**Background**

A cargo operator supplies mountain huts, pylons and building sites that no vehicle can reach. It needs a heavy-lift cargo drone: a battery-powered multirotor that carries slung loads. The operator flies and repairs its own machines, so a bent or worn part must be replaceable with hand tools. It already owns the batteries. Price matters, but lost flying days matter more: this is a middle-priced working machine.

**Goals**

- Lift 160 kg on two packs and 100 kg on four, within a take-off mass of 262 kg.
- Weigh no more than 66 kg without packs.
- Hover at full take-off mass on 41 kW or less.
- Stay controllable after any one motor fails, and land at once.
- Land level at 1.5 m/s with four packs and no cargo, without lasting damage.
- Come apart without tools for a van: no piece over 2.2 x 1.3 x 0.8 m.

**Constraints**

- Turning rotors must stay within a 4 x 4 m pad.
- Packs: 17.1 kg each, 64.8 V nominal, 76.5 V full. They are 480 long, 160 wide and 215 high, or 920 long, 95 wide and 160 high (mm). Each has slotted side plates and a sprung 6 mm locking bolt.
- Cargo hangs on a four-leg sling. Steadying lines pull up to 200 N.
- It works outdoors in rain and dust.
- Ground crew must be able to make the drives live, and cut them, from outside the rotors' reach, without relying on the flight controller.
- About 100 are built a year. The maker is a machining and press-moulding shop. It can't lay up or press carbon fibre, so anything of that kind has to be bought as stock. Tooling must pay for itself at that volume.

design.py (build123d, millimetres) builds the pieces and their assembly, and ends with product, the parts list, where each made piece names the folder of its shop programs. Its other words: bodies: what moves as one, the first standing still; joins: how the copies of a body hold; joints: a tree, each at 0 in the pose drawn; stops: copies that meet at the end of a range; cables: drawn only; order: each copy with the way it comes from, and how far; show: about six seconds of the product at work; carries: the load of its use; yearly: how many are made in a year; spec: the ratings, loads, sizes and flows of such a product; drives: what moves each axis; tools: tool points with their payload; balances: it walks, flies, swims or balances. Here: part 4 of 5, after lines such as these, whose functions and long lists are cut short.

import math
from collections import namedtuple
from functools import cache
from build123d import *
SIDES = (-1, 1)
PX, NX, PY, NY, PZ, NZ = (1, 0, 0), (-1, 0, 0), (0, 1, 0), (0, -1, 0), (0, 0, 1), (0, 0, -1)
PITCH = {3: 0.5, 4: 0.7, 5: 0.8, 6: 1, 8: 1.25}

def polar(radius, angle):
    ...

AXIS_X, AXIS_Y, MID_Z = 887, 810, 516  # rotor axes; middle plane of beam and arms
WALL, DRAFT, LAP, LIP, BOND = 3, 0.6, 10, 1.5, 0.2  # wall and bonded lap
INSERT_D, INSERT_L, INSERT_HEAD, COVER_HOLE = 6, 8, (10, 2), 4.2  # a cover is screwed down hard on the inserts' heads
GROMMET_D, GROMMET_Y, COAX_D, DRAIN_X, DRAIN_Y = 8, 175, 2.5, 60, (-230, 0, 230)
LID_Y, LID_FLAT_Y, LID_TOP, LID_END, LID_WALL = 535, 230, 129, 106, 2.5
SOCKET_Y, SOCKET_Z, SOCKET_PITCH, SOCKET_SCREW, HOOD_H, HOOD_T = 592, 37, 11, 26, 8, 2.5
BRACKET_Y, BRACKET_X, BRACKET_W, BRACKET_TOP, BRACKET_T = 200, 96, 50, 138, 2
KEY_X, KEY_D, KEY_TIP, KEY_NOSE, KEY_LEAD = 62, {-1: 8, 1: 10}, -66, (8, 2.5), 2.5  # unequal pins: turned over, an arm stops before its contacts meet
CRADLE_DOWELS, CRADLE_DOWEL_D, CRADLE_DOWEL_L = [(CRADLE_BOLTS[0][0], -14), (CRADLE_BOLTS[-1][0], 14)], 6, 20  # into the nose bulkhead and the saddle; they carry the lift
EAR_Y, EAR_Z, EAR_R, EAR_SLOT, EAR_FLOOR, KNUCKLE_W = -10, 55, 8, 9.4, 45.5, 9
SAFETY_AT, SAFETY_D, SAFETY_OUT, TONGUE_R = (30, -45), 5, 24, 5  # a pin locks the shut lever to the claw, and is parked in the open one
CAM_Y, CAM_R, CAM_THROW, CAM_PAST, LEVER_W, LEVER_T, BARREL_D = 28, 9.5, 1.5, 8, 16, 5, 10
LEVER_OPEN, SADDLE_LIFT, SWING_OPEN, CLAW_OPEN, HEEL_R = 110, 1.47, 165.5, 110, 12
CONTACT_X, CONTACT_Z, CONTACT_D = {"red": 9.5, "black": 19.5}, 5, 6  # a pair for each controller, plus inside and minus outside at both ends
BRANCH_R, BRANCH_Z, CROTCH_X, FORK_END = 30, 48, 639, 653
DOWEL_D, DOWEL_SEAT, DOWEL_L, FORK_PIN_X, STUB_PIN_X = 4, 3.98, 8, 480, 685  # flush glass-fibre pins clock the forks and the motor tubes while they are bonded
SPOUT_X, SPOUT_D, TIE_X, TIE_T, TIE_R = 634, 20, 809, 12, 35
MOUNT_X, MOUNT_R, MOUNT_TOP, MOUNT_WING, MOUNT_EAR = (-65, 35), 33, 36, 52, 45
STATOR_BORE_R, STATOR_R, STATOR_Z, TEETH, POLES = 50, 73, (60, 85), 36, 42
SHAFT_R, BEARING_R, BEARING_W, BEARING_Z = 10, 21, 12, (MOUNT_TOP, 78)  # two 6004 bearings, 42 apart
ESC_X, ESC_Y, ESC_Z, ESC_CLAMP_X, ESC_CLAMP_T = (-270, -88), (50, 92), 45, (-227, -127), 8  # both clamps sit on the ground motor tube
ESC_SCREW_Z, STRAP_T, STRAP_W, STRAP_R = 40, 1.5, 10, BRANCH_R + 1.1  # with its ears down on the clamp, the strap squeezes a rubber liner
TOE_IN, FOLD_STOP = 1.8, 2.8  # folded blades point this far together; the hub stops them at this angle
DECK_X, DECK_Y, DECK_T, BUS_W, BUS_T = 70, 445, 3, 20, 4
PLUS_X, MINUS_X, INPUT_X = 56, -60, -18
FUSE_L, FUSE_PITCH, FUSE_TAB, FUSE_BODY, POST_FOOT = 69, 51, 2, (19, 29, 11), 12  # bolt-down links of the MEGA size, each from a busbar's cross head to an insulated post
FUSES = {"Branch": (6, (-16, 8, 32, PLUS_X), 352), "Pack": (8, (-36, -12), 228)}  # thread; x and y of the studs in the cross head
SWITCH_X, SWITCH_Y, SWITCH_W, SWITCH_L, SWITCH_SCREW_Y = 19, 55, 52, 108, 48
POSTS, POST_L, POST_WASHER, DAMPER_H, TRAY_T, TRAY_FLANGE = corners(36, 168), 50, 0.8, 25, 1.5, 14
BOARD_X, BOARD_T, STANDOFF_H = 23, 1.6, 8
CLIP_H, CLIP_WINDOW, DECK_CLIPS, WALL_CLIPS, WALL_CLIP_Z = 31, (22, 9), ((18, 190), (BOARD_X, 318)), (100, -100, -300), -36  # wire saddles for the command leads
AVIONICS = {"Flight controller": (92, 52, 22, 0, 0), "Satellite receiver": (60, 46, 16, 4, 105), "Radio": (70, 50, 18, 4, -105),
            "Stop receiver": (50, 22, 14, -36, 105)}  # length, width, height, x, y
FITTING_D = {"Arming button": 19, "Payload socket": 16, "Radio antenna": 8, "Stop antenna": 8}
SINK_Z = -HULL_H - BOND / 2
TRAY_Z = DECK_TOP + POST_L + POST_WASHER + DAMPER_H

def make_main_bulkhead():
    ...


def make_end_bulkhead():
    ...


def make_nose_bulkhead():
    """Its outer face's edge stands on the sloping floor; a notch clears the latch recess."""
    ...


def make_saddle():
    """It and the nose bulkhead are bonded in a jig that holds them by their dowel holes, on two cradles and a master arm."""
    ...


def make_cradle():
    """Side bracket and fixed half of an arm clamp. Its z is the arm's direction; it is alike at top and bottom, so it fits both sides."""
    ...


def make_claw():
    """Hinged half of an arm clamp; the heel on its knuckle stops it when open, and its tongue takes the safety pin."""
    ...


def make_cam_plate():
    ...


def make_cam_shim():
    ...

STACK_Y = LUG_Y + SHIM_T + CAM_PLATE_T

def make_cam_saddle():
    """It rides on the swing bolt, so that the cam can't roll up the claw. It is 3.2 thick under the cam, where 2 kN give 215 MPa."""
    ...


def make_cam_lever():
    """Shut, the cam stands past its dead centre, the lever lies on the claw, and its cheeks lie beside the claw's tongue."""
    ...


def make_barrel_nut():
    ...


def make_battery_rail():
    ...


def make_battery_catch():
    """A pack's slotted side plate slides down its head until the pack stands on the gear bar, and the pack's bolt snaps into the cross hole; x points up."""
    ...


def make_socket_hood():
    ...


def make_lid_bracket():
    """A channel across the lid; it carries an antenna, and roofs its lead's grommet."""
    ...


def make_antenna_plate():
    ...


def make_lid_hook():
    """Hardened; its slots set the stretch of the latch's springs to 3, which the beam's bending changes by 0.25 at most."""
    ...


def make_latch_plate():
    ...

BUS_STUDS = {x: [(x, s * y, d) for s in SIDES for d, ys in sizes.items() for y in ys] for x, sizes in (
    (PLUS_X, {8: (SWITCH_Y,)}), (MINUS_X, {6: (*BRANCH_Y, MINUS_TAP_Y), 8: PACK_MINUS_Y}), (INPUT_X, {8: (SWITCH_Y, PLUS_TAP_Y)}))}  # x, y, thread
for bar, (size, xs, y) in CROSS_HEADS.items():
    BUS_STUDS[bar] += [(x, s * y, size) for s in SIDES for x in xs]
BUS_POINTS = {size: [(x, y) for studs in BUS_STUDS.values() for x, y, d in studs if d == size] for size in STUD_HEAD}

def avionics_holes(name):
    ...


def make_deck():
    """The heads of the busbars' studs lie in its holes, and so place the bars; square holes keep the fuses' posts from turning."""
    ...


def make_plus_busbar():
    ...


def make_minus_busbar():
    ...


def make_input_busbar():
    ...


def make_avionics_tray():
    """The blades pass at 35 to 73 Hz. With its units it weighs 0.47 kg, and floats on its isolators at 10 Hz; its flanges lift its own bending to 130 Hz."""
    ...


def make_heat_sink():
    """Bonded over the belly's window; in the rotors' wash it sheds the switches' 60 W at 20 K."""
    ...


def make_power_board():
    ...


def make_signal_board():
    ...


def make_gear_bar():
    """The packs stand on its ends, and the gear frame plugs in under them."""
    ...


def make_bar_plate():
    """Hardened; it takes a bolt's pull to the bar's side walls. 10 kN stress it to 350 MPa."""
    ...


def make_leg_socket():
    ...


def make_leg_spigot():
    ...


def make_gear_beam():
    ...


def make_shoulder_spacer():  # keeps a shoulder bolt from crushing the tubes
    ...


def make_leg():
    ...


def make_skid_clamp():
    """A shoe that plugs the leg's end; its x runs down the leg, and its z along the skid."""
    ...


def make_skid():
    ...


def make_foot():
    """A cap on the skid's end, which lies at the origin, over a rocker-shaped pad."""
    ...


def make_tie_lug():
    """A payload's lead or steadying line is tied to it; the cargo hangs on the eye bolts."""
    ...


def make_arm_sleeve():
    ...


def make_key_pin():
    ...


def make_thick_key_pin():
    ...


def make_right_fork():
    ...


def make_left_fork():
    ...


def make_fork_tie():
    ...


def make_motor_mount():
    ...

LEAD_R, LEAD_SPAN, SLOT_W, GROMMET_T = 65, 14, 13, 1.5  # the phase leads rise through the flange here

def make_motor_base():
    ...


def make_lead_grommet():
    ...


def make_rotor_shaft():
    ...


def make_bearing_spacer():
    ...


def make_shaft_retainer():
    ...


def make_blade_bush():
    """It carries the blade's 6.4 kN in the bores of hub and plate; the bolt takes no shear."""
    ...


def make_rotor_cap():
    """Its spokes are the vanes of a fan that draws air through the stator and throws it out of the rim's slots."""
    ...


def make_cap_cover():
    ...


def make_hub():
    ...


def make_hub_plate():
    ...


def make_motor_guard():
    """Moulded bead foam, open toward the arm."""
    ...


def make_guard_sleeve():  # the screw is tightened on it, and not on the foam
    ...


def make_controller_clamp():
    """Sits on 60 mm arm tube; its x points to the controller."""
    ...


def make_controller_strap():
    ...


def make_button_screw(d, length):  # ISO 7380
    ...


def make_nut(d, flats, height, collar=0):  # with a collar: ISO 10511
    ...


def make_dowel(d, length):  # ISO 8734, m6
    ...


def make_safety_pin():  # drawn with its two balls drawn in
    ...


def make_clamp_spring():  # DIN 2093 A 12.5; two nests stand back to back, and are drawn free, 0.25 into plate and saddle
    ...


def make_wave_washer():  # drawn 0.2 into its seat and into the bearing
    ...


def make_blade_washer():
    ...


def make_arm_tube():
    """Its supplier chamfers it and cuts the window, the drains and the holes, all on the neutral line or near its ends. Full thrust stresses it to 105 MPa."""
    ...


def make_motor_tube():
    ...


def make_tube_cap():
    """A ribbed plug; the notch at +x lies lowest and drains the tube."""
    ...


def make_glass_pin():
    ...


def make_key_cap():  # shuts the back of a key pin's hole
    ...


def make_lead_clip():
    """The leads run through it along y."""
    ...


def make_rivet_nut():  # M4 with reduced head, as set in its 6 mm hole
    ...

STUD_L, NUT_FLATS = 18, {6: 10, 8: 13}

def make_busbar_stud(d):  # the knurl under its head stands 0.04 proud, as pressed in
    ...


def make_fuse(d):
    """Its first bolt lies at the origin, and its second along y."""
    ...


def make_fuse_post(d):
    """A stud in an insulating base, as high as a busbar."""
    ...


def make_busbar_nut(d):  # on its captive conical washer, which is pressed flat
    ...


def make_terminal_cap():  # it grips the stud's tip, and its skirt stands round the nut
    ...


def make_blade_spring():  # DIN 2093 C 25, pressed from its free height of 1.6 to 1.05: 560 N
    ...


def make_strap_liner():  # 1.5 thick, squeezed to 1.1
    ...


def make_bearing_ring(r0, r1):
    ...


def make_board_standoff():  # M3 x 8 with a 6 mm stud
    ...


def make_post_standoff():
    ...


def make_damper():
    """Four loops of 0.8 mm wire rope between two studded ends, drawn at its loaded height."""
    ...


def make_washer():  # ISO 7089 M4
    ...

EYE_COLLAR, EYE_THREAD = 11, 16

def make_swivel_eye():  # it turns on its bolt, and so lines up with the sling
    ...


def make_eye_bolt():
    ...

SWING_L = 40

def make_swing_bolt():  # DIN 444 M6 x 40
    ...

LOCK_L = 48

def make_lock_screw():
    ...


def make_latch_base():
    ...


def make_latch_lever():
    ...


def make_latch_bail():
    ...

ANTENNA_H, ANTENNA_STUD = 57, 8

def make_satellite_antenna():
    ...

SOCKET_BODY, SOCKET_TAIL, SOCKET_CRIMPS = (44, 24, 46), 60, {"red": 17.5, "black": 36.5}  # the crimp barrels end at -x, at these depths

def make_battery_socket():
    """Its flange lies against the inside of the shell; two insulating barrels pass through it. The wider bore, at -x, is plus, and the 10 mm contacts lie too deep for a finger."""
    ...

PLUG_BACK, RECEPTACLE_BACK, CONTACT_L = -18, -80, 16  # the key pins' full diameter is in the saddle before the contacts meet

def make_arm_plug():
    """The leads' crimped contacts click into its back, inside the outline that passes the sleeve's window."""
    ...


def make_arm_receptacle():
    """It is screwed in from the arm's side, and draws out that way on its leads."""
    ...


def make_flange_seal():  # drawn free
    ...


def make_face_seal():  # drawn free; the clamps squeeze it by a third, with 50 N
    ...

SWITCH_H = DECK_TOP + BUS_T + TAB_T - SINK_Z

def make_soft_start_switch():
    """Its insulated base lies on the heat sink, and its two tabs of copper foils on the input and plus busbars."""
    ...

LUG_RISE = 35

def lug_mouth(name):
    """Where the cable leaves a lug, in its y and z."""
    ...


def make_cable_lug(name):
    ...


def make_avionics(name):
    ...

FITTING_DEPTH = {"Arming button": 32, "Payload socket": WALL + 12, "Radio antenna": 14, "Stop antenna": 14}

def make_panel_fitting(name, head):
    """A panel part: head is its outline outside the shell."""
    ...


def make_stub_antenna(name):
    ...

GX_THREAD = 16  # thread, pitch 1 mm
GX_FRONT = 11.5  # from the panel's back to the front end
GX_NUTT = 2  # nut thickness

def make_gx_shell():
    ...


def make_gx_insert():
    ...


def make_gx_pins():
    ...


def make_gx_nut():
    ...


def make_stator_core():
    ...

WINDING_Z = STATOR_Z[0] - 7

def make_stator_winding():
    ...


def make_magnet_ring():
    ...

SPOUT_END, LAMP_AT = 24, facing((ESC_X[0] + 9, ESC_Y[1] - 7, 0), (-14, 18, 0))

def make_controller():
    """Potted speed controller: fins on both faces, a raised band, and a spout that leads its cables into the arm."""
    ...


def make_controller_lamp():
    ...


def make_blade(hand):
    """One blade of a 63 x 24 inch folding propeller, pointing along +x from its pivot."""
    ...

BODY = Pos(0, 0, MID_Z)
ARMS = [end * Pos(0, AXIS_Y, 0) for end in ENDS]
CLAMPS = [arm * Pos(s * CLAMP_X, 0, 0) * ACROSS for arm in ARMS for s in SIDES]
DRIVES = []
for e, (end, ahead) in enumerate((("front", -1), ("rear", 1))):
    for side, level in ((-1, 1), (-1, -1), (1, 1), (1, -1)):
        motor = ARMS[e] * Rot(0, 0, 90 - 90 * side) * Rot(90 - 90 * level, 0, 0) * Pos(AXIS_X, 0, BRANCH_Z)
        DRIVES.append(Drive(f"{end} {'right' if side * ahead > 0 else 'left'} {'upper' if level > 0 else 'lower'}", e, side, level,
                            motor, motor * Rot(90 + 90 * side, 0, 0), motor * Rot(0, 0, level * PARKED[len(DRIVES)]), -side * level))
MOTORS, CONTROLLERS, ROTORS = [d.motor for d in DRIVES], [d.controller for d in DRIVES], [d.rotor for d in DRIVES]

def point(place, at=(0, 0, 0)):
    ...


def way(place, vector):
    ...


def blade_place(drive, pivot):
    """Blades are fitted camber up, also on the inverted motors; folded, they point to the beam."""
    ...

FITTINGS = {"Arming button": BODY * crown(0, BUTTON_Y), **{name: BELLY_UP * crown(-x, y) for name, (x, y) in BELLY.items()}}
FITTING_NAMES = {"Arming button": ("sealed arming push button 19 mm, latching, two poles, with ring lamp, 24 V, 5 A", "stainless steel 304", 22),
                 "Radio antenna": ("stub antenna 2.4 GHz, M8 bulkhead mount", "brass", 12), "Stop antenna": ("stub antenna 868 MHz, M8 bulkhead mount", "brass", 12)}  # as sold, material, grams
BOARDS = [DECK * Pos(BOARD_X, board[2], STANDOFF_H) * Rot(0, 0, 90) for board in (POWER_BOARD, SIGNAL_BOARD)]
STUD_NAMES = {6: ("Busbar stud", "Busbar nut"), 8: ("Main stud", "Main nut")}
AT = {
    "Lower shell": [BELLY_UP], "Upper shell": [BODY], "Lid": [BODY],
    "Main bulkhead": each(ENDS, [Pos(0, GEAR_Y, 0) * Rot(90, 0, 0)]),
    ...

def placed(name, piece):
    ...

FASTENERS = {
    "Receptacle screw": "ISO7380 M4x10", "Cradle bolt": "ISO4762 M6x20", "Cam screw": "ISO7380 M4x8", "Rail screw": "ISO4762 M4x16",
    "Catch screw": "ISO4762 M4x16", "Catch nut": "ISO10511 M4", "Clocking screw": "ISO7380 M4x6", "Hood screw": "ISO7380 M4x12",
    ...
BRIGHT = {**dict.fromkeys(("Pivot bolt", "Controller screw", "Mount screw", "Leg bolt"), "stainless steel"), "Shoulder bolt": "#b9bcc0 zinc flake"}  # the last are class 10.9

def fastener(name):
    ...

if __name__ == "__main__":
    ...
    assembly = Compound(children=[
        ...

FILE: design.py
        *placed("Main bulkhead", make_main_bulkhead()),  # Main bulkhead
        *placed("End bulkhead", make_end_bulkhead()),  # End bulkhead
        *placed("Nose bulkhead", make_nose_bulkhead()),  # Nose bulkhead
        *placed("Saddle", make_saddle()),  # Saddle
        *placed("Arm receptacle", make_arm_receptacle()),  # Arm receptacle
        *placed("Flange seal", make_flange_seal()),  # Flange seal
        *placed("Key cap", make_key_cap()),  # Key cap
        *placed("Receptacle screw", fastener("Receptacle screw")),  # Receptacle screw
        *placed("Cradle", make_cradle()),  # Cradle
        *placed("Cradle bolt", fastener("Cradle bolt")),  # Cradle bolt
        *placed("Cradle dowel", make_dowel(CRADLE_DOWEL_D, CRADLE_DOWEL_L)),  # Cradle dowel
        *placed("Claw", make_claw()),  # Claw
        *placed("Cam lever", make_cam_lever()),  # Cam lever
        *placed("Cam saddle", make_cam_saddle()),  # Cam saddle
        *placed("Clamp spring", make_clamp_spring()),  # Clamp spring
        *placed("Safety pin", make_safety_pin()),  # Safety pin
        *placed("Swing bolt", make_swing_bolt()),  # Swing bolt
        *placed("Barrel nut", make_barrel_nut()),  # Barrel nut
        *placed("Clamp pin", make_dowel(6, 36)),  # Clamp pin
        *placed("Cam shim", make_cam_shim()),  # Cam shim
        *placed("Cam plate", make_cam_plate()),  # Cam plate
        *placed("Cam screw", fastener("Cam screw")),  # Cam screw
        *placed("Battery rail", make_battery_rail()),  # Battery rail
        *placed("Rail screw", fastener("Rail screw")),  # Rail screw
        *placed("Battery catch", make_battery_catch()),  # Battery catch
        *placed("Catch screw", fastener("Catch screw")),  # Catch screw
        *placed("Catch nut", fastener("Catch nut")),  # Catch nut
        *placed("Battery socket", make_battery_socket()),  # Battery socket
        *placed("Socket hood", make_socket_hood()),  # Socket hood
        *placed("Hood screw", fastener("Hood screw")),  # Hood screw
        *placed("Lid bracket", make_lid_bracket()),  # Lid bracket
        *placed("Antenna plate", make_antenna_plate()),  # Antenna plate
        *placed("Satellite antenna", make_satellite_antenna()),  # Satellite antenna
        *placed("Bracket screw", fastener("Bracket screw")),  # Bracket screw
        *placed("Lid hook", make_lid_hook()),  # Lid hook
        *placed("Hook screw", fastener("Hook screw")),  # Hook screw
        *placed("Hook nut", fastener("Hook nut")),  # Hook nut
        *placed("Latch base", make_latch_base()),  # Latch base
        *placed("Latch lever", make_latch_lever()),  # Latch lever
        *placed("Latch bail", make_latch_bail()),  # Latch bail
        *placed("Latch plate", make_latch_plate()),  # Latch plate
        *placed("Latch screw", fastener("Latch screw")),  # Latch screw
        *placed("Cargo eye", make_swivel_eye()),  # Cargo eye
        *placed("Eye bolt", make_eye_bolt()),  # Eye bolt
        *placed("Arming button", make_panel_fitting("Arming button", [(11, 0), (10, 2), (7.2, 2), (7.2, 2.3), (0, 2.3)])),  # Arming button
        *placed("Radio antenna", make_stub_antenna("Radio antenna")),  # Radio antenna
        *placed("Stop antenna", make_stub_antenna("Stop antenna")),  # Stop antenna
        *placed("Arming button nut", make_nut(19, 22, 3)),  # Arming button nut
        *placed("Radio antenna nut", make_nut(8, 11, 3)),  # Radio antenna nut
        *placed("Stop antenna nut", make_nut(8, 11, 3)),  # Stop antenna nut
        *placed("Payload socket", make_gx_shell()),  # Payload socket
        *placed("Payload socket insert", make_gx_insert()),  # Payload socket insert
        *placed("Payload socket pins", make_gx_pins()),  # Payload socket pins
        *placed("Payload socket nut", make_gx_nut()),  # Payload socket nut
        *placed("Deck", make_deck()),  # Deck
        *placed("Deck screw", fastener("Deck screw")),  # Deck screw
        *placed("Plus busbar", make_plus_busbar()),  # Plus busbar
        *placed("Minus busbar", make_minus_busbar()),  # Minus busbar
        *placed("Input busbar", make_input_busbar()),  # Input busbar
        *placed("Busbar screw", make_button_screw(4, 8)),  # Busbar screw
        *placed("Heat sink", make_heat_sink()),  # Heat sink
        *placed("Soft start switch", make_soft_start_switch()),  # Soft start switch
        *placed("Switch screw", fastener("Switch screw")),  # Switch screw
        *placed("Branch fuse", make_fuse(6)),  # Branch fuse
        *placed("Branch post", make_fuse_post(6)),  # Branch post
        *placed("Branch lug", make_cable_lug("Branch lug")),  # Branch lug
        *placed("Pack fuse", make_fuse(8)),  # Pack fuse
        *placed("Pack post", make_fuse_post(8)),  # Pack post
        *placed("Pack lug", make_cable_lug("Pack lug")),  # Pack lug
        *placed("Fused lug", make_cable_lug("Fused lug")),  # Fused lug
        *placed("Tap lug", make_cable_lug("Tap lug")),  # Tap lug
        *placed("Busbar stud", make_busbar_stud(6)),  # Busbar stud
        *placed("Main stud", make_busbar_stud(8)),  # Main stud
        *placed("Busbar nut", make_busbar_nut(6)),  # Busbar nut
        *placed("Main nut", make_busbar_nut(8)),  # Main nut
        *placed("Terminal cap", make_terminal_cap()),  # Terminal cap
        *placed("Lead clip", make_lead_clip()),  # Lead clip
        *placed("Power board", make_power_board()),  # Power board
        *placed("Signal board", make_signal_board()),  # Signal board
        *placed("Board standoff", make_board_standoff()),  # Board standoff
        *placed("Board screw", fastener("Board screw")),  # Board screw
        *placed("Standoff nut", fastener("Standoff nut")),  # Standoff nut
        *placed("Tray post", make_post_standoff()),  # Tray post
        *placed("Post screw", fastener("Post screw")),  # Post screw
        *placed("Post washer", make_washer()),  # Post washer
        *placed("Tray damper", make_damper()),  # Tray damper
        *placed("Avionics tray", make_avionics_tray()),  # Avionics tray
        *placed("Tray nut", fastener("Tray nut")),  # Tray nut
        *placed("Flight controller", make_avionics("Flight controller")),  # Flight controller
        *placed("Satellite receiver", make_avionics("Satellite receiver")),  # Satellite receiver
        *placed("Radio", make_avionics("Radio")),  # Radio
        *placed("Stop receiver", make_avionics("Stop receiver")),  # Stop receiver
        *placed("Avionics screw", fastener("Avionics screw")),  # Avionics screw
        *placed("Gear bar", make_gear_bar()),  # Gear bar
        *placed("Bar plate", make_bar_plate()),  # Bar plate
        *placed("Bar bolt", fastener("Bar bolt")),  # Bar bolt
        *placed("Leg socket", make_leg_socket()),  # Leg socket
        *placed("Socket screw", fastener("Socket screw")),  # Socket screw
        *placed("Leg spigot", make_leg_spigot()),  # Leg spigot
        *placed("Spigot screw", fastener("Spigot screw")),  # Spigot screw
        *placed("Socket dowel", make_dowel(DOWEL_D, DOWEL_L)),  # Socket dowel
        *placed("Spigot dowel", make_dowel(DOWEL_D, DOWEL_L)),  # Spigot dowel
        *placed("Lock screw", make_lock_screw()),  # Lock screw
        *placed("Gear beam", make_gear_beam()),  # Gear beam
        *placed("Leg", make_leg()),  # Leg
        *placed("Shoulder spacer", make_shoulder_spacer()),  # Shoulder spacer
        *placed("Shoulder bolt", fastener("Shoulder bolt")),  # Shoulder bolt
        *placed("Shoulder nut", fastener("Shoulder nut")),  # Shoulder nut
        *placed("Skid clamp", make_skid_clamp()),  # Skid clamp
        *placed("Leg bolt", fastener("Leg bolt")),  # Leg bolt
        *placed("Leg nut", fastener("Leg nut")),  # Leg nut
        *placed("Skid", make_skid()),  # Skid
        *placed("Skid screw", fastener("Skid screw")),  # Skid screw
        *placed("Skid nut", fastener("Skid nut")),  # Skid nut
        *placed("Foot", make_foot()),  # Foot
        *placed("Lug rivet nut", make_rivet_nut()),  # Lug rivet nut
        *placed("Tie lug", make_tie_lug()),  # Tie lug
        *placed("Lug screw", fastener("Lug screw")),  # Lug screw
        *placed("Arm sleeve", make_arm_sleeve()),  # Arm sleeve
        *placed("Arm tube", make_arm_tube()),  # Arm tube
        *placed("Arm plug", make_arm_plug()),  # Arm plug
        *placed("Face seal", make_face_seal()),  # Face seal
        *placed("Plug screw", fastener("Plug screw")),  # Plug screw
        *placed("Plug rivet nut", make_rivet_nut()),  # Plug rivet nut
        *placed("Key pin", make_key_pin()),  # Key pin
        *placed("Thick key pin", make_thick_key_pin()),  # Thick key pin
        *placed("Right fork", make_right_fork()),  # Right fork
        *placed("Left fork", make_left_fork()),  # Left fork
        *placed("Fork dowel", make_glass_pin()),  # Fork dowel
        *placed("Stub dowel", make_glass_pin()),  # Stub dowel
        *placed("Fork tie", make_fork_tie()),  # Fork tie
        *placed("Motor tube", make_motor_tube()),  # Motor tube
        *placed("Tube cap", make_tube_cap()),  # Tube cap
        *placed("Motor mount", make_motor_mount()),  # Motor mount
        *placed("Motor base", make_motor_base()),  # Motor base
        *placed("Stator core", make_stator_core()),  # Stator core
        *placed("Stator winding", make_stator_winding()),  # Stator winding
        *placed("Motor guard", make_motor_guard()),  # Motor guard
        *placed("Magnet ring", make_magnet_ring()),  # Magnet ring
        *placed("Rotor cap", make_rotor_cap()),  # Rotor cap
        *placed("Rotor shaft", make_rotor_shaft()),  # Rotor shaft
        *placed("Lead grommet", make_lead_grommet()),  # Lead grommet
        *placed("Mount screw", fastener("Mount screw")),  # Mount screw
        *placed("Clocking screw", fastener("Clocking screw")),  # Clocking screw
        *placed("Base screw", fastener("Base screw")),  # Base screw
        *placed("Guard sleeve", make_guard_sleeve()),  # Guard sleeve
        *placed("Guard screw", fastener("Guard screw")),  # Guard screw
        *placed("Bearing outer ring", make_bearing_ring(13.55, BEARING_R)),  # Bearing outer ring
        *placed("Bearing inner ring", make_bearing_ring(SHAFT_R, 13.5)),  # Bearing inner ring
        *placed("Bearing spacer", make_bearing_spacer()),  # Bearing spacer
        *placed("Wave washer", make_wave_washer()),  # Wave washer
        *placed("Shaft retainer", make_shaft_retainer()),  # Shaft retainer
        *placed("Shaft screw", fastener("Shaft screw")),  # Shaft screw
        *placed("Cap cover", make_cap_cover()),  # Cap cover
        *placed("Hub", make_hub()),  # Hub
        *placed("Hub screw", fastener("Hub screw")),  # Hub screw
        *placed("Hub plate", make_hub_plate()),  # Hub plate
        *placed("Blade bush", make_blade_bush()),  # Blade bush
        *placed("Pivot bolt", fastener("Pivot bolt")),  # Pivot bolt
        *placed("Blade washer", make_blade_washer()),  # Blade washer
        *placed("Blade spring", make_blade_spring()),  # Blade spring
        *placed("Anticlockwise blade", make_blade(1)),  # Anticlockwise blade
        *placed("Clockwise blade", make_blade(-1)),  # Clockwise blade
        *placed("Controller", make_controller()),  # Controller
        *placed("Controller lamp", make_controller_lamp()),  # Controller lamp
        *placed("Controller clamp", make_controller_clamp()),  # Controller clamp
        *placed("Controller strap", make_controller_strap()),  # Controller strap
        *placed("Strap liner", make_strap_liner()),  # Strap liner
        *placed("Controller screw", fastener("Controller screw")),  # Controller screw
    ])


# ---------------------------------------------------------------- product

def copies(name, k=0, of=1):
    """Names of a piece's copies: all of them, or the k-th of so many equal sets."""
    count = len(AT[name]) // of
    return [f"{name}-{k * count + i + 1}" for i in range(count)]


def several(names, k=0, of=1):
    return [copy for name in names for copy in copies(name, k, of)]


def blades(k):
    spin = DRIVES[k].spin
    return copies("Anticlockwise blade" if spin > 0 else "Clockwise blade", sum(d.spin == spin for d in DRIVES[:k]), 4)


def fork_of(e, side):
    return f"{'Right' if side > 0 else 'Left'} fork-{e + 1}"


def motor_tubes(e, side):
    return copies("Motor tube", 2 * e + (side > 0), 4)


def made(material, finish, *names):
    return {name: {"folder": name.lower().replace(" ", "_"), "material": material, "finish": finish} for name in names}


def bought(text, finish, material, grams, *threads):
    return {"bought": text, "finish": finish, "material": material, "grams": grams, **({"threads": list(threads)} if threads else {})}


def thread(d, start, end, male=False, pitch=None):
    return {"male": male, "d": d, "pitch": pitch or PITCH[d], "from": list(start), "to": list(end)}


BLACK, ANODISED, CARBON, STEEL = "#1d1e20 paint", "#1d1e20 anodised", "#2d2f32 plastic", "stainless steel"
SCREW, PIN = "#232426 zinc flake", "#232426 stainless steel"
MOTOR = "frameless outrunner motor 146 x 25, 36 slots, 42 poles, 45 rpm/V, 76.5 V, 31 N m rated, 62 N m peak"
CONTROLLER = "speed controller 18S, field-oriented, 120 A, 250 A for 60 s, 300 A peak, PWM and CAN, potted, with status lamp"
LATCH = "spring-loaded toggle latch 110 x 48 with safety catch, 400 N at 3 mm of stretch, black stainless steel, 1600 N"
CONNECTOR = "floating crimp contacts, 8 x 150 A (250 A for 60 s) and 12 signals, 120 V, leads sealed, IP67 when mated"
EYE = "swivel eye bolt M8 x 16, 300 kg in every direction, collar 24, forged steel, zinc flake"
RIVET_NUT = "blind rivet nut M4, reduced head, sheet 0.5-3, steel"
GX = "GX aviation connector, 16 mm panel socket, 4 pins, 125 V, 5 A"

pieces = {
    **made("bakelite", CARBON, "Lower shell", "Upper shell"),
    **made("aluminium A356", "#25272a paint", "Right fork", "Left fork"),
    **made("bakelite", "#363a40 plastic", "Lid"),
    **made("aluminium 6061-T6", ANODISED, "Main bulkhead", "End bulkhead", "Nose bulkhead", "Saddle", "Cradle", "Battery rail", "Battery catch", "Socket hood", "Antenna plate",
           "Latch plate", "Leg socket", "Leg spigot", "Shoulder spacer", "Arm sleeve", "Fork tie", "Motor mount", "Motor base",
           "Rotor cap", "Bearing spacer", "Guard sleeve", "Controller clamp"),
    **made("aluminium 6063-T6", ANODISED, "Heat sink"), **made("phosphor bronze", "bronze", "Cam saddle"),
    **made("aluminium 7075-T6", ANODISED, "Claw", "Cam lever", "Hub", "Hub plate", "Skid", "Gear bar", "Gear beam", "Leg"),
    **made("aluminium 5052-H32", ANODISED, "Lid bracket", "Avionics tray", "Cap cover", "Controller strap"),
    **made("stainless steel 420", "#363a40 paint", "Lid hook"), **made("stainless steel 420", BLACK, "Tie lug"),
    **made("stainless steel 420", STEEL, "Rotor shaft", "Blade bush", "Barrel nut", "Cam plate", "Bar plate"),
    **made("stainless steel 303", STEEL, "Key pin", "Thick key pin", "Shaft retainer"), **made("stainless steel 304", STEEL, "Cam shim"),
    **made("acetal (POM)", "#1d1e20 plastic", "Skid clamp"),
    **made("phenolic laminate", "#3b4a36 plastic", "Deck"),
    **made("phenolic laminate", CARBON, "Hatch cover"),
    **made("copper", "#c8641e paint", "Plus busbar", "Minus busbar", "Input busbar"),
    **made("FR4", "green", "Power board", "Signal board"),
    **made("rubber EPDM", "black rubber", "Foot", "Lead grommet"),
    **made("foam", "#74767a plastic", "Motor guard"),
    **{name: {"bought": size, "finish": BRIGHT.get(name, SCREW)} for name, size in FASTENERS.items()},
    "Bearing outer ring": {"bought": "BEARING 6004"}, "Bearing inner ring": {"bought": "BEARING 6004"},  # sealed both sides, clearance C3
    "Wave washer": {**bought("wave spring washer for bearing 6004, 41.6 x 35 x 0.5, 4 high when free, 75 N at 2", STEEL, "spring steel", 1.6), "flexible": True},
    "Clamp pin": bought("dowel pin ISO8734 6 m6 x 36, stainless", PIN, "stainless steel 420", 8),
    **{name: bought("dowel pin ISO8734 4 m6 x 8, stainless", PIN, "stainless steel 420", 0.8) for name in ("Socket dowel", "Spigot dowel")},
    "Cradle dowel": bought("dowel pin ISO8734 6 m6 x 20, stainless", PIN, "stainless steel 420", 4.4),
    **{name: bought("pultruded glass-fibre pin 4 x 8", "#25272a plastic", "glass fibre", 0.2) for name in ("Fork dowel", "Stub dowel")},
    "Clamp spring": {**bought("disc spring DIN 2093 A, 12.5 x 6.2 x 0.7, 1 high when free, 670 N, stainless", PIN, "stainless spring steel", 0.5), "flexible": True},
    "Safety pin": bought("ball lock pin 5 x 16 with push button and lanyard, stainless", PIN, "stainless steel 304", 7),
    "Arm tube": bought("roll-wrapped carbon tube 76.6 x 72 x 1020, glass ply inside and out, ground outside, 600 MPa", "#25272a plastic", "carbon fibre", 830),
    "Motor tube": bought("roll-wrapped carbon tube 60 x 57 x 261, glass ply inside and out, ground outside, with two holes", "#25272a plastic", "carbon fibre", 112),
    "Tube cap": bought("ribbed end plug for 60 x 1.5 tube, with drain notch, black", "black plastic", "LDPE", 4),
    "Hatch gasket": bought("self-adhesive closed-cell EPDM foam gasket 6 x 3, ring 770 long", "black rubber", "foam", 2),
    "Cover insert": bought("bond-in blind threaded insert M4, 6 x 8, head 10 x 2, stainless", STEEL, "stainless steel 303", 2, thread(4, (0, 0, INSERT_HEAD[1]), (0, 0, 1 - INSERT_L))),
    "Face seal": bought("self-adhesive interfacial seal of the blind-mate plug, closed-cell silicone foam, 3 thick", "#8a1f1f rubber", "foam", 1),
    "Flange seal": bought("self-adhesive flange gasket of the blind-mate socket, closed-cell silicone foam, 1.5 thick", "#8a1f1f rubber", "foam", 0.4),
    "Key cap": bought("flanged protective cap 11 x 15, polyamide", "black plastic", "PA6", 0.9),
    "Lead clip": bought("bond-on locking wire saddle, window 22 x 9, 31 high, polyamide", "white plastic", "PA6", 2),
    **{name: bought(f"sealing grommet for an 8 mm hole in a {wall} mm wall and 2.5 mm cable, EPDM", "black rubber", "rubber EPDM", 0.4)
       for name, wall in (("Antenna grommet", LID_WALL), ("Crown grommet", WALL))},
    "Blade washer": bought("polymer thrust washer 40 x 12.3 x 1.5, ground to 0.05", "#1d1e20 plastic", "acetal (POM)", 2.4),
    **{name: bought(RIVET_NUT, "zinc steel", "steel", 1.1, thread(4, (0, 0, -5.5), (0, 0, -10))) for name in ("Plug rivet nut", "Lug rivet nut")},
    "Blade spring": {**bought("disc spring DIN 2093 C, 25 x 12.2 x 0.7, 600 N, stainless", STEEL, "stainless spring steel", 2), "flexible": True},
    "Strap liner": bought("self-adhesive EPDM strip 10 x 1.5, 85 long", "black rubber", "rubber EPDM", 1.5),
    "Stator core": bought(MOTOR, "#3f7d4a paint", "electrical steel", 730), "Stator winding": bought(MOTOR, "copper", "copper", 570),
    "Magnet ring": bought(MOTOR, BLACK, "steel", 650),
    "Controller": bought(CONTROLLER, "#17181a paint", "aluminium", 720, *[thread(4, (x, ESC_Y[0], s * ESC_SCREW_Z), (x, ESC_Y[0] + 10, s * ESC_SCREW_Z)) for x in ESC_CLAMP_X for s in SIDES]),
    "Controller lamp": bought(CONTROLLER, "#d9dbe0 plastic", "PC", 4),
    "Anticlockwise blade": bought("folding propeller blade 63 x 24 inch, carbon, anticlockwise", "#34383f plastic", "carbon fibre", 400),
    "Clockwise blade": bought("folding propeller blade 63 x 24 inch, carbon, clockwise", "#34383f plastic", "carbon fibre", 400),
    "Swing bolt": bought("swing bolt DIN444 M6 x 40, 8.8", SCREW, "steel", 15, thread(6, (SWING_L - 18, 0, 0), (SWING_L, 0, 0), True)),
    "Lock screw": bought("lobed thumb screw M8, 48 long, knob 22, with nylon locking patch", PIN, "stainless steel 304", 42, thread(8, (0, 0, -LOCK_L), (0, 0, 12 - LOCK_L), True)),
    "Cargo eye": bought(EYE, SCREW, "steel", 70), "Eye bolt": bought(EYE, SCREW, "steel", 14, thread(8, (0, 0, -EYE_THREAD), (0, 0, 0), True)),
    "Latch base": bought(LATCH, PIN, "stainless steel 304", 38), "Latch lever": bought(LATCH, PIN, "stainless steel 304", 44), "Latch bail": bought(LATCH, PIN, "stainless steel 304", 14),
    "Satellite antenna": bought("helical GNSS antenna 28 x 57, M8 stud", "black plastic", "ABS", 25, thread(8, (0, 0, -ANTENNA_STUD), (0, 0, 0), True)),
    "Battery socket": bought("angled battery panel socket, two 10 mm contacts with 50 mm2 crimps and a pilot pair, keyed, finger-proof, sealed when open, 120 V, 350 A (650 A for 60 s)",
                             "brass", "PA6-GF30", 140,
                             *[thread(4, (s * SOCKET_SCREW, 0, 0), (s * SOCKET_SCREW, 0, -6)) for s in SIDES]),
    "Arm plug": bought(f"blind-mate plug, {CONNECTOR}", "black plastic", "PA6-GF30", 90),
    "Arm receptacle": bought(f"blind-mate socket, {CONNECTOR}", "black plastic", "PA6-GF30", 100),
    "Soft start switch": bought("solid-state soft-start switch 120 V, 600 A (1700 A for 10 s), 0.25 mOhm, latching, with current sensor and insulated base", "#8a1f1f paint", "aluminium", 320),
    "Branch fuse": bought("bolt-down fuse link, MEGA size, M6 at 51 mm, 200 A (250 A for 60 s), 120 V DC", "#8a1f1f plastic", "copper", 20),
    "Pack fuse": bought("bolt-down fuse link, MEGA size, M8 at 51 mm, 400 A, 120 V DC", "#8a1f1f plastic", "copper", 20),
    **{f"{kind} post": bought(f"insulated terminal post M{d}, square foot 12, base of PA6-GF30 V0", "black plastic", "steel", grams, thread(d, (0, 0, BUS_T + 1), (0, 0, STUD_L + FUSE_TAB), True))
       for (kind, (d, _, _)), grams in zip(FUSES.items(), (8, 13))},
    "Branch lug": bought("angled cable lug 16 mm2, M6", "tin", "copper", 8), "Pack lug": bought("angled cable lug 50 mm2, M8", "tin", "copper", 20),
    **{stud: bought(f"knurled press-in stud M{d} x {STUD_L}, flat head, steel 8.8, tinned", "tin", "steel", grams, thread(d, (0, 0, BUS_T + 1), (0, 0, STUD_L), True))
       for (d, (stud, _)), grams in zip(STUD_NAMES.items(), (4.5, 8))},
    **{nut: bought(f"hexagon nut M{d} with captive conical washer, class 8", "zinc steel", "steel", grams, thread(d, (0, 0, d / 4), (0, 0, 1.1 * d)))
       for (d, (_, nut)), grams in zip(STUD_NAMES.items(), (3.3, 7.5))},
    "Terminal cap": bought("insulating cap for an M8 stud and nut, silicone", "#8a1f1f rubber", "silicone", 1.7),
    "Busbar screw": bought("button head screw M4 x 8, polyamide", "white plastic", "PA6", 0.2, thread(4, (0, 0, -8), (0, 0, 0), True)),
    "Tap lug": bought("angled cable lug 1.5 mm2, M6", "tin", "copper", 4),
    "Fused lug": bought("insulated ring terminal M8 with in-line fuse holder and 5 A, 125 V DC ceramic fuse", "#8a1f1f plastic", "copper", 12),
    "Board standoff": bought("hexagon standoff M3 x 8, male-female, brass", "brass", "brass", 2, thread(3, (0, 0, -6), (0, 0, 0), True), thread(3, (0, 0, STANDOFF_H), (0, 0, 2))),
    "Tray post": bought("hexagon standoff M4 x 50, female-female, 7 across flats, aluminium", "aluminium", "aluminium", 5,
                        thread(4, (0, 0, 0), (0, 0, 10)), thread(4, (0, 0, POST_L), (0, 0, POST_L - 10))),
    "Tray damper": bought("wire-rope isolator 34 x 25, M4 studs, 0.5 N/mm along and 0.3 across, 10 mm of travel", STEEL, "stainless steel 304", 8,
                          thread(4, (0, 0, 0), (0, 0, -10), True), thread(4, (0, 0, DAMPER_H), (0, 0, DAMPER_H + 10), True)),
    **{name: bought(text, "#7c8088 paint", "aluminium", grams, *[thread(3, (x, y, 0), (x, y, 6)) for x, y in avionics_holes(name)]) for name, text, grams in (
        ("Flight controller", "flight controller 5 V 3 W, two supply inputs, three damped inertial sensors, barometer, compass, 8 PWM, 2 CAN, 2 pack inputs", 110),
        ("Stop receiver", "remote stop receiver 868 MHz 5 V 0.5 W, coded, with its own hand unit and two latching relay contacts", 25),
        ("Satellite receiver", "dual-antenna RTK GNSS receiver 5 V 1 W", 55), ("Radio", "command and telemetry radio 12 V 5 W", 75))},
    **{name: bought(text, PIN, material, grams, thread(FITTING_D[name], (0, 0, 0), (0, 0, -14), True, 1)) for name, (text, material, grams) in FITTING_NAMES.items()},
    **{f"{name} nut": bought(f"panel nut M{FITTING_D[name]} x 1", "nickel", "brass", round(FITTING_D[name] / 7, 1), thread(FITTING_D[name], (0, 0, 0), (0, 0, 3), False, 1)) for name in FITTING_NAMES},
    "Payload socket": bought(GX, "nickel", "zinc alloy, nickel plated", 9.6, thread(GX_THREAD, (0, 0, 0), (0, 0, GX_FRONT), True, 1)),
    "Payload socket insert": bought(GX, "black plastic", "phenolic", 1.2), "Payload socket pins": bought(GX, "brass", "brass, silver plated", 1.02),
    "Payload socket nut": bought(GX, "nickel", "brass, nickel plated", 1.4, thread(GX_THREAD, (0, 0, 2), (0, 0, 2 + GX_NUTT), False, 1)),
}

ARM_PARTS = ("Arm sleeve", "Arm tube", "Arm plug", "Face seal", "Tube cap", "Plug rivet nut", "Plug screw", "Key pin", "Thick key pin", "Right fork", "Left fork",
             "Fork dowel", "Stub dowel", "Motor tube", "Fork tie", "Motor mount", "Mount screw", "Wave washer", "Clocking screw", "Motor base", "Lead grommet", "Base screw",
             "Stator core", "Stator winding", "Bearing outer ring", "Motor guard", "Guard sleeve", "Guard screw",
             "Controller", "Controller lamp", "Controller clamp", "Controller strap", "Strap liner", "Controller screw")
ROTOR_PARTS = ("Rotor cap", "Magnet ring", "Rotor shaft", "Bearing inner ring", "Bearing spacer", "Shaft retainer", "Shaft screw", "Cap cover", "Hub", "Hub screw", "Hub plate",
               "Blade bush", "Blade washer", "Blade spring", "Pivot bolt")
CLAW_PARTS = ("Claw", "Cam shim", "Cam plate", "Cam screw")

STUDS = {f"{name} busbar-1": [copies(STUD_NAMES[d][0])[BUS_POINTS[d].index((x, y))] for x, y, d in BUS_STUDS[bar]] for name, bar in (("Plus", PLUS_X), ("Minus", MINUS_X), ("Input", INPUT_X))}
ARM_NAMES = ("front arm", "rear arm")
# Rails, catches and cradles are bedded on a liquid shim, which fills the 0.4 wedge that the shells' draft leaves behind them and seals their holes
bodies, joints, stops, drives = {"frame": ["Lower shell-1"]}, [], [], []
joins = [["Upper shell-1", "Lower shell-1", "glue"],
         *[[copy, shell, "glue"] for copy in several(("Main bulkhead", "End bulkhead", "Nose bulkhead", "Saddle")) for shell in ("Lower shell-1", "Upper shell-1")],
         *[[copy, "Upper shell-1", "glue"] for copy in copies("Latch plate")],
         ["Heat sink-1", "Lower shell-1", "glue"], *[[copy, "Upper shell-1", "glue"] for copy in several(("Hatch gasket", "Cover insert"))],
         *[[grommet, wall, "snap"] for name, wall in (("Antenna grommet", "Lid-1"), ("Crown grommet", "Upper shell-1")) for grommet in copies(name)],
         *[[post, "Deck-1", "glue"] for post in several(("Branch post", "Pack post"))],
         *[[clip, "Deck-1" if k < len(DECK_CLIPS) else "Lower shell-1", "glue"] for k, clip in enumerate(copies("Lead clip"))],
         *[[copy, f"{seat}-{e + 1}", "glue"] for name, seat in (("Flange seal", "Arm receptacle"), ("Face seal", "Arm plug"), ("Key cap", "Saddle")) for e in range(2) for copy in copies(name, e, 2)],
         *[[dowel, f"{seat}-{k // 2 + 1}", "press"] for k in range(4) for dowel, seat in zip(copies("Cradle dowel", k, 4), ("Nose bulkhead", "Saddle"))],
         *[[cap, tube, "press"] for cap, tube in zip(copies("Tube cap"), copies("Motor tube"))],
         *[[stud, bar, "press"] for bar, studs in STUDS.items() for stud in studs],
         *[[cap, stud, "press"] for cap, stud in zip(copies("Terminal cap"), STUDS["Input busbar-1"] + copies("Pack post"))],
         *[[dowel, f"Leg {puck.lower()}-{k + 1}", "press"] for puck in ("Socket", "Spigot") for k in range(4) for dowel in copies(f"{puck} dowel", k, 4)],
         *[[nut, f"{tube}-{k + 1}", "crimp"] for name, tube in (("Plug rivet nut", "Arm sleeve"), ("Lug rivet nut", "Gear beam")) for k in range(2) for nut in copies(name, k, 2)],
         ["Payload socket insert-1", "Payload socket-1", "press"],  # as sold
         *[[liner, strap, "glue"] for liner, strap in zip(copies("Strap liner"), copies("Controller strap"))],
         *[[plate, f"Gear bar-{k + 1}", "glue"] for k in range(2) for plate in copies("Bar plate", k, 2)],
         *[[foot, f"Skid-{k + 1}", "glue"] for k in range(2) for foot in copies("Foot", k, 2)]]


def joint(name, kind, on, moves, place, at, axis, **more):
    bodies[name] = moves
    joints.append({"name": name, "type": kind, "on": on, "moves": name, "at": point(place, at), "axis": way(place, axis), **more})


def stop(name, at, *between):
    stops.append({"joint": name, "at": at, "between": list(between)})


for e, arm in enumerate(ARMS):
    released = {}
    for k in (2 * e, 2 * e + 1):
        n, place = k + 1, CLAMPS[k]
        safety, lever, saddle, swing, claw = (f"{name} {n}" for name in ("safety pin", "cam lever", "cam saddle", "swing bolt", "claw"))
        shut, pressed, eased = [f"Cam lever-{n}", f"Cam saddle-{n}"], [copies("Clamp spring", k, 4)[0], f"Cam plate-{n}"], {lever: LEVER_OPEN, saddle: SADDLE_LIFT}
        joint(swing, "hinge", "frame", [f"Swing bolt-{n}", f"Barrel nut-{n}"], place, (EAR_Y, EAR_Z, 0), PZ, range=[0, SWING_OPEN], after=eased, holds_by=pressed)
        joint(lever, "hinge", swing, [f"Cam lever-{n}"], place, (CAM_Y, EAR_Z, 0), PZ, range=[0, LEVER_OPEN], after={safety: SAFETY_OUT}, holds_by=shut)
        joint(safety, "slide", lever, [f"Safety pin-{n}"], AT["Safety pin"][k], (0, 0, 0), PZ, range=[0, SAFETY_OUT], comes_out=True)
        joint(saddle, "slide", swing, several(("Cam saddle", "Clamp spring"), k, 4), place, (STACK_Y, EAR_Z, 0), PX, range=[0, SADDLE_LIFT], after={lever: LEVER_OPEN}, holds_by=shut)
        joint(claw, "hinge", "frame", several(CLAW_PARTS, k, 4), place, (EAR_Y, -EAR_Z, 0), NZ, range=[0, CLAW_OPEN], after={**eased, swing: SWING_OPEN}, holds_by=pressed)
        stop(safety, 0, f"Safety pin-{n}", f"Cam lever-{n}")
        stop(saddle, 0, *pressed)
        stop(saddle, SADDLE_LIFT, f"Cam saddle-{n}", f"Cam lever-{n}")
        stop(lever, 0, f"Cam lever-{n}", f"Claw-{n}")
        stop(lever, LEVER_OPEN, f"Cam lever-{n}", f"Swing bolt-{n}")
        stop(swing, SWING_OPEN, f"Cam lever-{n}", f"Cradle-{n}")
        stop(claw, 0, f"Claw-{n}", f"Arm sleeve-{e + 1}")
        stop(claw, CLAW_OPEN, f"Claw-{n}", f"Cradle-{n}")
        released.update({**eased, swing: SWING_OPEN, claw: CLAW_OPEN})
        joins += [[pin, f"Cradle-{n}", "press"] for pin in copies("Clamp pin", k, 4)]
    sleeve = f"Arm sleeve-{e + 1}"
    joint(ARM_NAMES[e], "slide", "frame", several(ARM_PARTS, e, 2), arm, (0, 0, 0), PY, range=[0, 150], comes_out=True, after=released, holds_by=[f"Claw-{2 * e + 1}", sleeve])
    stop(ARM_NAMES[e], 0, sleeve, f"Cradle-{2 * e + 1}")
    joins += [[copy, sleeve, "glue"] for copy in several(("Arm tube", "Key pin", "Thick key pin"), e, 2)]
    for k, (side, tie, dowel) in enumerate(zip(SIDES, copies("Fork tie", e, 2), copies("Fork dowel", e, 2))):
        joins += [[fork_of(e, side), f"Arm tube-{e + 1}", "glue"], *[[tube, other, "glue"] for tube in motor_tubes(e, side) for other in (fork_of(e, side), tie)],
                  *[[pin, fork_of(e, side), "glue"] for pin in (dowel, *copies("Stub dowel", 2 * e + k, 4))]]

FOLD_RANGE = [round(TOE_IN - FOLD_STOP, 1), round(180 + TOE_IN + FOLD_STOP, 1)]
for k, d in enumerate(DRIVES):
    n, rotor = k + 1, f"{d.name} rotor"
    joint(rotor, "hinge", ARM_NAMES[d.arm], several(ROTOR_PARTS, k, 8), d.motor, (0, 0, STATOR_Z[0]), (0, 0, d.spin * d.level))
    drives.append({"joint": rotor, "by": [f"Stator core-{n}", f"Magnet ring-{n}"], "rated": 31, "peak": 62, "speed": 2200 * 6})
    for j, s in enumerate(SIDES):
        name, blade = f"{d.name} blade {j + 1}", blades(k)[j]
        joint(name, "hinge", rotor, [blade], blade_place(d, s), (0, 0, 0), (0, 0, -s * d.level), range=FOLD_RANGE, holds_by=[copies("Blade washer", k, 8)[j + 2], blade])
        for end in FOLD_RANGE:
            stop(name, end, blade, f"Hub-{n}")
    joins += [*[[f"{name}-{n}", f"Motor base-{n}", "glue"] for name in ("Stator core", "Lead grommet")], [f"Magnet ring-{n}", f"Rotor cap-{n}", "glue"],
              [f"Rotor shaft-{n}", f"Rotor cap-{n}", "press"],
              [copies("Bearing outer ring", k, 8)[0], f"Motor base-{n}", "press"], *[[bush, f"Hub-{n}", "press"] for bush in copies("Blade bush", k, 8)],
              *[[ring, f"Rotor shaft-{n}", "press"] for ring in copies("Bearing inner ring", k, 8)],
              [f"Motor mount-{n}", f"Motor tube-{n}", "clamp"]]


def cable(d, colour, body, place, start, points, end):
    """A cable through points of that place; start and end are its directions there."""
    spots = [Vector(p) for p in points]
    ways = [Vector(start), *[(b - a).normalized() + (c - b).normalized() for a, b, c in zip(spots, spots[1:], spots[2:])], Vector(end)]
    return {"d": d, "finish": f"{colour} rubber", "through": [[body, point(place, p), way(place, w.normalized())] for p, w in zip(spots, ways)]}


def lug_lead(d, colour, name, k, points, end):
    lug = AT[name][k]
    mouth = point(BODY.inverse() * lug, (0, *lug_mouth(name)))
    return cable(d, colour, "frame", BODY, way(lug, (0, *polar(1, LUG_RISE))), [mouth, *points], end)


def avionics_port(name, x, side):
    length, _, height, at_x, at_y = AVIONICS[name]
    return at_x + x, at_y + side * (length / 2 + 1), TRAY_Z + TRAY_T + height / 2


def side_port(side, y):
    """A socket in a long side of the flight controller."""
    _, width, height, *_ = AVIONICS["Flight controller"]
    return side * (width / 2 + 1), y, TRAY_Z + TRAY_T + height / 2


def clipped(k, across, heading):
    """Two points that lead a cable straight through a wire saddle, along y."""
    x, y, z = point(BODY.inverse() * AT["Lead clip"][k], (across, 0, CLIP_H))
    return [(x, y - 4 * heading, z), (x, y + 4 * heading, z)]


def fitting_tail(name):
    return point(BODY.inverse() * FITTINGS[name], (0, 0, -FITTING_DEPTH[name]))


# Where the leads plug into the boards: along and across each board, from its middle
POWER_PLUGS = {"inlet A": (68.5, 0), "inlet B": (-68.5, 0), "5 V main": (39, 15.5), "12 V": (15, 15.5), "24 V": (-19, 15.5), "5 V spare": (-43, 15.5),
               "stop": (-30.5, 15.5)}
SIGNAL_PLUGS = {"PWM in": (-28, 4), "CAN in": (-24, -14), "front PWM": (13, 7), "front CAN": (13, -12), "rear PWM": (26, 7), "rear CAN": (26, -12)}
PLUG_TOP, LEAD_BEND = BOARD_T + 4, 16


def board_plug(board, at):
    return point(BODY.inverse() * BOARDS[board], (*at, PLUG_TOP))


def rising(start, *points):
    """A lead that leaves a socket upward, and bends toward its next point."""
    toward, (run, rise) = (Vector(points[0][:2]) - Vector(start[:2])).normalized(), polar(LEAD_BEND, 40)
    return [start, tuple(Vector(start) + toward * (LEAD_BEND - run) + Vector(0, 0, rise)), *points]


# Rails:
#   64.8 V (76.5 V full), from packs with their own protection and charge check, at four side sockets of 350 A: 50 mm2 leads to the input and minus busbars, a 400 A fuse in each plus lead.
#     Four packs take one socket each, and two long packs both sockets of their side, so a socket carries 175 A in the heaviest hover and 445 A in bursts.
#     A pilot pair in each socket tells the flight controller which pack is there and its current limit; it arms only with all four sockets in.
#   Drive rail, 64.8 V: 41 kW in hover at the greatest take-off mass, 262 kg, which is 630 A, and 690 A from low packs; 1780 A in bursts, held to 1300 A with two packs.
#     Two soft-start switches of 600 A (1700 A for 10 s) lie in parallel between the input and plus busbars. In flight they only warn of current or heat.
#   Power board, fed ahead of the switches by two leads, each with a 5 A fuse at the busbar and a 2 A fuse on the board:
#     inlet A gives 5 V 1 A (flight controller, which feeds the satellite receiver and the signal board) and 12 V 1 A (radio);
#     inlet B the spare 5 V 1 A (flight controller, stop receiver) and 24 V 1 A (payload socket). Each voltage has a latching plug of its own.
# Each motor: its own controller (120 A, 250 A for 60 s, 300 A peak; 86 A in hover, 244 A when its partner is lost), by three 10 mm2 phase leads with silicone insulation for 180 degrees; no brake, encoder or fan, as the controller senses and brakes through the phases.
# Each controller: its own 200 A fuse, two 16 mm2 cores with silicone insulation for 180 degrees and two contacts of the arm's connector, and a PWM and CAN lead.
#   PWM and CAN run in leads and latching plugs of their own from the flight controller through the signal board to each arm's connector; either alone flies the craft.
# Payload socket: 24 V, and the flight controller's second CAN, for a release hook or a winch.
# Stop: the switches' enable loop runs through the arming button on the rear nose and the stop receiver's relay; either cuts all drives, without the flight controller.
#   The button is pressed while the relay is open, and the rail goes live from the hand unit, outside the discs. The relay latches, so a lost link or supply drops nothing.
# The cores lie in waves in the arm's tube, so that the plug draws out of its window to be wired.
# The antenna leads have 250 mm of slack over the middle cover, so that the lid can be lifted and unplugged.
cables = []
BACK_Y = AXIS_Y + RECEPTACLE_BACK


def socket_point(s, t, at):
    return point(BODY.inverse() * AT["Battery socket"][2 * (s > 0) + (t > 0)], at)


for e, t in enumerate(SIDES):
    for colour, k, s, points in (("red", 4, -1, [(-42, 370, -6), (-60, 440, 16), (-74, 495, 32)]),
                                 ("red", 5, 1, [(0, 370, -6), (50, 440, 16), (73, 495, 31)]),
                                 ("black", 0, -1, [(-68, 200, -10), (-68, 300, 20), (-58, 430, 39)]),
                                 ("black", 1, 1, [(-54, 260, -10), (-38, 330, 25), (8, 410, 50), (47, 480, 42)])):
        crimp = socket_point(s, t, (-SOCKET_TAIL, 0, -SOCKET_CRIMPS[colour]))
        cables.append(lug_lead(12, colour, "Pack lug", 2 * e + k, [*[(x, t * y, z) for x, y, z in points], crimp], (0, t, 0)))
    # Plus has the four inner contacts and minus the four outer ones, so both ends are wired alike
    for colour, first, lanes in (("red", 8, (([(-15, 480, -22), (-11, 620, 4)], -1, 1), ([(4, 480, -30), (-9, 600, -14)], -1, -1),
                                             ([(32, 480, -28), (14, 620, -10)], 1, -1), ([(50, 480, -20), (15, 620, 8)], 1, 1))),
                                 ("black", 0, (([(-71, 340, -28), (-66, 470, -16), (-30, 540, 8), (10, 600, 26), (21, 670, 12)], 1, 1),
                                               ([(-71, 395, -38), (-66, 490, -48), (0, 570, -48), (24, 650, -22)], 1, -1),
                                               ([(-56, 450, -24), (-30, 620, 2)], -1, 1), ([(-52, 510, -34), (-28, 640, -12)], -1, -1)))):
        for k, (points, s, u) in enumerate(lanes):
            cables.append(lug_lead(7, colour, "Branch lug", first + 4 * e + k, [(x, t * y, z) for x, y, z in [*points, (s * CONTACT_X[colour], BACK_Y, u * CONTACT_Z)]], (0, t, 0)))
    # The pilot pairs of one end: from socket to socket, and on to the flight controller
    pilots = [socket_point(s, t, (x, 0, -SOCKET_BODY[2])) for s, x in ((1, 12), (-1, 12), (-1, -8))]
    cables += [cable(3, "grey", "frame", BODY, NX, [pilots[0], (0, t * (SOCKET_Y + 12), 46), pilots[1]], NX),
               cable(3, "grey", "frame", BODY, PX, [pilots[2], *[(x, t * y, z) for x, y, z in ((-30, 572, 42), (-30, 530, 52), (-50, 440, 62), (-68, 200, 48), (-62, 40, 28))],
                                                    side_port(-1, 8 * t)], PX)]

FC_Z = avionics_port("Flight controller", 0, 1)[2]
pwm_in, can_in, front_pwm, front_can, rear_pwm, rear_can = (board_plug(1, at) for at in SIGNAL_PLUGS.values())
inlet_a, inlet_b, main, twelve, payload, spare, stop_supply = (board_plug(0, at) for at in POWER_PLUGS.values())
payload_tail, button_tail = Vector(fitting_tail("Payload socket")), fitting_tail("Arming button")


def switch_port(x, y):
    return SWITCH_X + x, y, SINK_Z + SWITCH_H


def falling(end, x=0):
    """A lead that comes down into a socket."""
    return [(end[0] + x, end[1], end[2] + 10), (end[0] + x, end[1], end[2])]


def along_wall(across):
    return [at for k in range(len(WALL_CLIPS)) for at in clipped(len(DECK_CLIPS) + k, across, -1)]


cables += [
    lug_lead(3, "red", "Fused lug", 0, [(-6, -165, -24), (20, -186, -26), *falling(inlet_a, 2)], NZ),
    lug_lead(3, "black", "Tap lug", 0, [(-44, -100, -36), (-22, -140, -20), (8, -178, -18), (19, -193, -30), *falling(inlet_a, -2)], NZ),
    lug_lead(3, "red", "Fused lug", 1, [(-12, 166, -26), (0, 160, -14), (4, 0, -12), (22, -230, -8), (26, -310, -18), *falling(inlet_b, 2)], NZ),
    lug_lead(3, "black", "Tap lug", 1, [(-48, 88, -36), (-30, 76, -22), (-4, 0, -10), (16, -230, -4), (20, -310, -16), *falling(inlet_b, -2)], NZ),
    *[cable(d, colour, "frame", BODY, start, points, end) for d, colour, start, points, end in (
        (3, "red", PZ, rising(main, (0, -218, 4), (-14, -190, 38), (-30, -95, 42), (-20, -64, FC_Z + 4), avionics_port("Flight controller", -12, -1)), PY),
        (3, "red", PZ, rising(spare, (4, -296, 20), (-4, -200, 52), (-8, -95, 50), (0, -64, FC_Z + 5), avionics_port("Flight controller", 0, -1)), PY),
        (3, "red", PZ, rising(stop_supply, (-2, -280, -4), (-30, -200, 44), (-42, 20, 46), (-40, 58, 22), avionics_port("Stop receiver", -3, -1)), PY),
        (3, "yellow", PZ, rising(twelve, (7, -238, -2), (0, -190, 22), avionics_port("Radio", -12, -1)), PY),
        (3, "yellow", PZ, rising(payload, (12, -272, -34), (30, -245, -28), (30, -205, -20), (26, -150, -26), (26, 60, -44), (24, 122, -52), payload_tail + Vector(2, 0)), NZ),
        (3, "grey", PX, [side_port(1, -8), (62, -6, 12), (66, 8, -14), (54, 34, -36), (40, 70, -46), (19, 118, -56), payload_tail - Vector(2, 0)], NZ),
        (3, "grey", PY, [avionics_port("Radio", 12, 1), avionics_port("Flight controller", 12, -1)], PY),
        *[(2, colour, PY, [avionics_port("Flight controller", x, 1), avionics_port("Satellite receiver", x, -1)], PY) for x, colour in ((-3, "red"), (0, "grey"), (3, "black"))],
        (4, "grey", PZ, rising(pwm_in, (14, 211, -37.5), *clipped(0, -8, -1), (12, 140, -30), (36, 90, -18), (60, 56, -10), (62, 30, 14), side_port(1, 24)), NX),
        (3, "grey", PZ, rising(can_in, (27, 218, -39), (18, 207, -39), *clipped(0, -2.5, -1), (17, 140, -35), (44, 86, -23), (68, 40, -10), (64, 12, 14), side_port(1, 8)), NX),
        (4, "grey", PZ, rising(front_pwm, (17, 250, -35), (21, 218, -32), *clipped(0, 2.5, -1), (24, 156, -36), (54, 124, -33), *along_wall(3),
                               (42, -360, -24), (20, -430, -24), (12, -500, -8), (2, -600, 2), (0, -BACK_Y, 3)), NY),
        (3, "grey", PZ, rising(front_can, (34, 250, -35), (29, 216, -32), *clipped(0, 8, -1), (28, 156, -41), (54, 126, -40), *along_wall(-3),
                               (42, -360, -30), (20, -430, -30), (14, -500, -14), (2, -600, -4), (0, -BACK_Y, -3)), NY),
        (4, "grey", PZ, rising(rear_pwm, (17, 296, -37.5), *clipped(1, -4, 1), (18, 380, -32), (19, 430, -24), (12, 500, -8), (2, 600, 2), (0, BACK_Y, 3)), PY),
        (3, "grey", PZ, rising(rear_can, (30, 296, -38), *clipped(1, 4, 1), (24, 380, -36), (20, 430, -30), (14, 500, -14), (2, 600, -4), (0, BACK_Y, -3)), PY),
        (3, "blue", way(FITTINGS["Arming button"], NZ), [button_tail, (0, 686, 26), (-4, 630, 54), (-14, 480, 66), (-30, 300, 60), (-33, 170, 32), avionics_port("Stop receiver", 3, 1)], NY),
        (3, "blue", NY, [avionics_port("Stop receiver", 3, -1), (-42, 62, 15), (-60, 56, 5), (-56, 58, -16), (-20, 62, -32), (8, 80, -40), switch_port(-6, 85)], NZ),
        (3, "blue", PZ, [switch_port(-6, 25), (SWITCH_X - 6, 0, -44), switch_port(-6, -25)], NZ),
        (3, "blue", PZ, [switch_port(12, -25), (36, -25, -36), (60, -25, -14), (58, -24, 14), side_port(1, -24)], NX),
        (2.5, "black", NY, [avionics_port("Radio", 12, -1), (16, -176, 16), (11, -188, 0), (9, -166, -40), (20, -146, -58), fitting_tail("Radio antenna")], NZ),
        (2.5, "black", PY, [avionics_port("Stop receiver", -3, 1), (-48, 144, 17), (-60, 142, 6), (-54, 138, -16), (-41, 135, -44), fitting_tail("Stop antenna")], NZ))]]
for t, x, points in ((1, 12, [(12, 165, 30), (2, GROMMET_Y, 62)]), (-1, -12, [(-10, 160, 40), (-8, 110, 62), (0, -140, 62), (0, 4 - GROMMET_Y, 76)])):
    slack = [(0, GROMMET_Y, 90), (0, GROMMET_Y, 96), (0, GROMMET_Y, 102), (-1, GROMMET_Y - 3.5, 110), (-5, GROMMET_Y - 13, 114), (-26, 120, 114), (0, 70, 114), (26, 120, 114),
             (5, BRACKET_Y - 24, 113), (0, BRACKET_Y - 11, 113), (0, BRACKET_Y - 3, 117), (0, BRACKET_Y, 124), (0, BRACKET_Y, LID_TOP), (0, BRACKET_Y, BRACKET_TOP)]
    cables.append(cable(COAX_D, "black", "frame", BODY, PY, [avionics_port("Satellite receiver", x, 1), *points, *[(a, t * y, z) for a, y, z in slack]], PZ))

WAVES = [(150 + 65 * k, 16 * (-1) ** k) for k in range(6)]  # x and y of the cores' slack
for d in DRIVES:
    s, u, body = d.side, d.level, ARM_NAMES[d.arm]
    for size, colour, (x, z), bend, lane, across, high in ((7, "black", (CONTACT_X["black"], CONTACT_Z), 24, 5, 0, -3.8), (7, "red", (CONTACT_X["red"], CONTACT_Z), 33, 13, 0, 3.8),
                                                           (4, "grey", (2, 3), 41, 20, 6, 0)):
        y = PLUG_BACK + bend
        points = [(x, PLUG_BACK, z), (x + 0.3 * bend, y - 0.3 * bend, 6), (x + bend, y, 9), (KEY_X + 10, y, max(lane, 10)), *[(*at, lane) for at in WAVES], (535, u * across, lane + 8),
                  (590, u * (8 + across), 44 + high), (SPOUT_X + across, -u * SPOUT_END, BRANCH_Z + high)]
        cables.append(cable(size, colour, body, ARMS[d.arm], PY, [(s * x, y, u * z) for x, y, z in points], (0, -u, 0)))
    for colour, k in (("#2f5f9a", -1), ("#e0c030", 0), ("#d8683c", 1)):
        points = [(ESC_X[1], 62, -11 * k), (-36 + 4 * k, 50 - 2 * k, 4 - 9 * k), (7.5 * k, LEAD_R - 1, MOUNT_TOP), (7.5 * k, LEAD_R - 1, WINDING_Z)]
        cables.append(cable(7, colour, body, d.motor, PX, [(x, -s * y, z) for x, y, z in points], PZ))


def put(names, place=BODY, source=PZ, travel=60):
    return {"put": names, "from": way(place, source), "travel": travel}


def singly(name, k=0, of=1, source=PZ, travel=60):
    """Steps for copies that each come in along their own axis; those that come the same way share a step."""
    steps = {}
    for copy in copies(name, k, of):
        place = AT[name][int(copy.rpartition("-")[2]) - 1]
        steps.setdefault(tuple(way(place, source)), put([], place, source, travel))["put"].append(copy)
    return list(steps.values())


def group(name, first, steps, place=BODY, source=PZ, travel=250):
    return [{"group": name, "steps": [{"put": first}, *steps]}, put([f"@{name}"], place, source, travel)]


def motor_steps(k):
    d, place = DRIVES[k], MOTORS[k]

    def on(*names, source=PZ):
        return put(several(names, k, 8), place, source, 70)

    outer, inner, washers = copies("Bearing outer ring", k, 8), copies("Bearing inner ring", k, 8), copies("Blade washer", k, 8)
    bell = [on("Rotor shaft"), on("Magnet ring", source=NZ), put([outer[1], inner[1]], place, NZ), on("Bearing spacer", source=NZ)]
    motor = [put([outer[0], inner[0]], place, NZ), on("Wave washer"), on("Lead grommet"), on("Stator core", "Stator winding"),
             *group(f"{d.name} bell", copies("Rotor cap", k, 8), bell, place, travel=70),
             on("Shaft retainer", source=NZ), on("Shaft screw", source=NZ), on("Motor mount", source=NZ), on("Base screw", source=NZ), on("Cap cover"),
             *group(f"{d.name} hub", copies("Hub", k, 8), [on("Blade bush", source=NZ)], place, travel=40), on("Hub screw")]
    return ([put(copies("Controller clamp", k, 8), d.controller, PY), put(several(("Controller", "Controller lamp"), k, 8), d.controller, PY),
             *[step for strap, liner in zip(copies("Controller strap", k, 8), copies("Strap liner", k, 8))
               for step in group(f"lined {strap}", [strap], [put([liner], d.controller, PY, 40)], d.controller, NY, 60)], put(copies("Controller screw", k, 8), d.controller, NY, 70),
             *group(f"{d.name} motor", copies("Motor base", k, 8), motor, place, PX, 130), *singly("Clocking screw", k, 8, travel=20), *singly("Mount screw", k, 8, travel=30)],
            [put(copies("Motor guard", k, 8), place, PX, 130), *singly("Guard sleeve", k, 8, travel=40), *singly("Guard screw", k, 8, travel=40)],
            [put(washers[:2], place), put(blades(k), place, travel=90), put(washers[2:], place), on("Blade spring"), on("Hub plate"), on("Pivot bolt")])
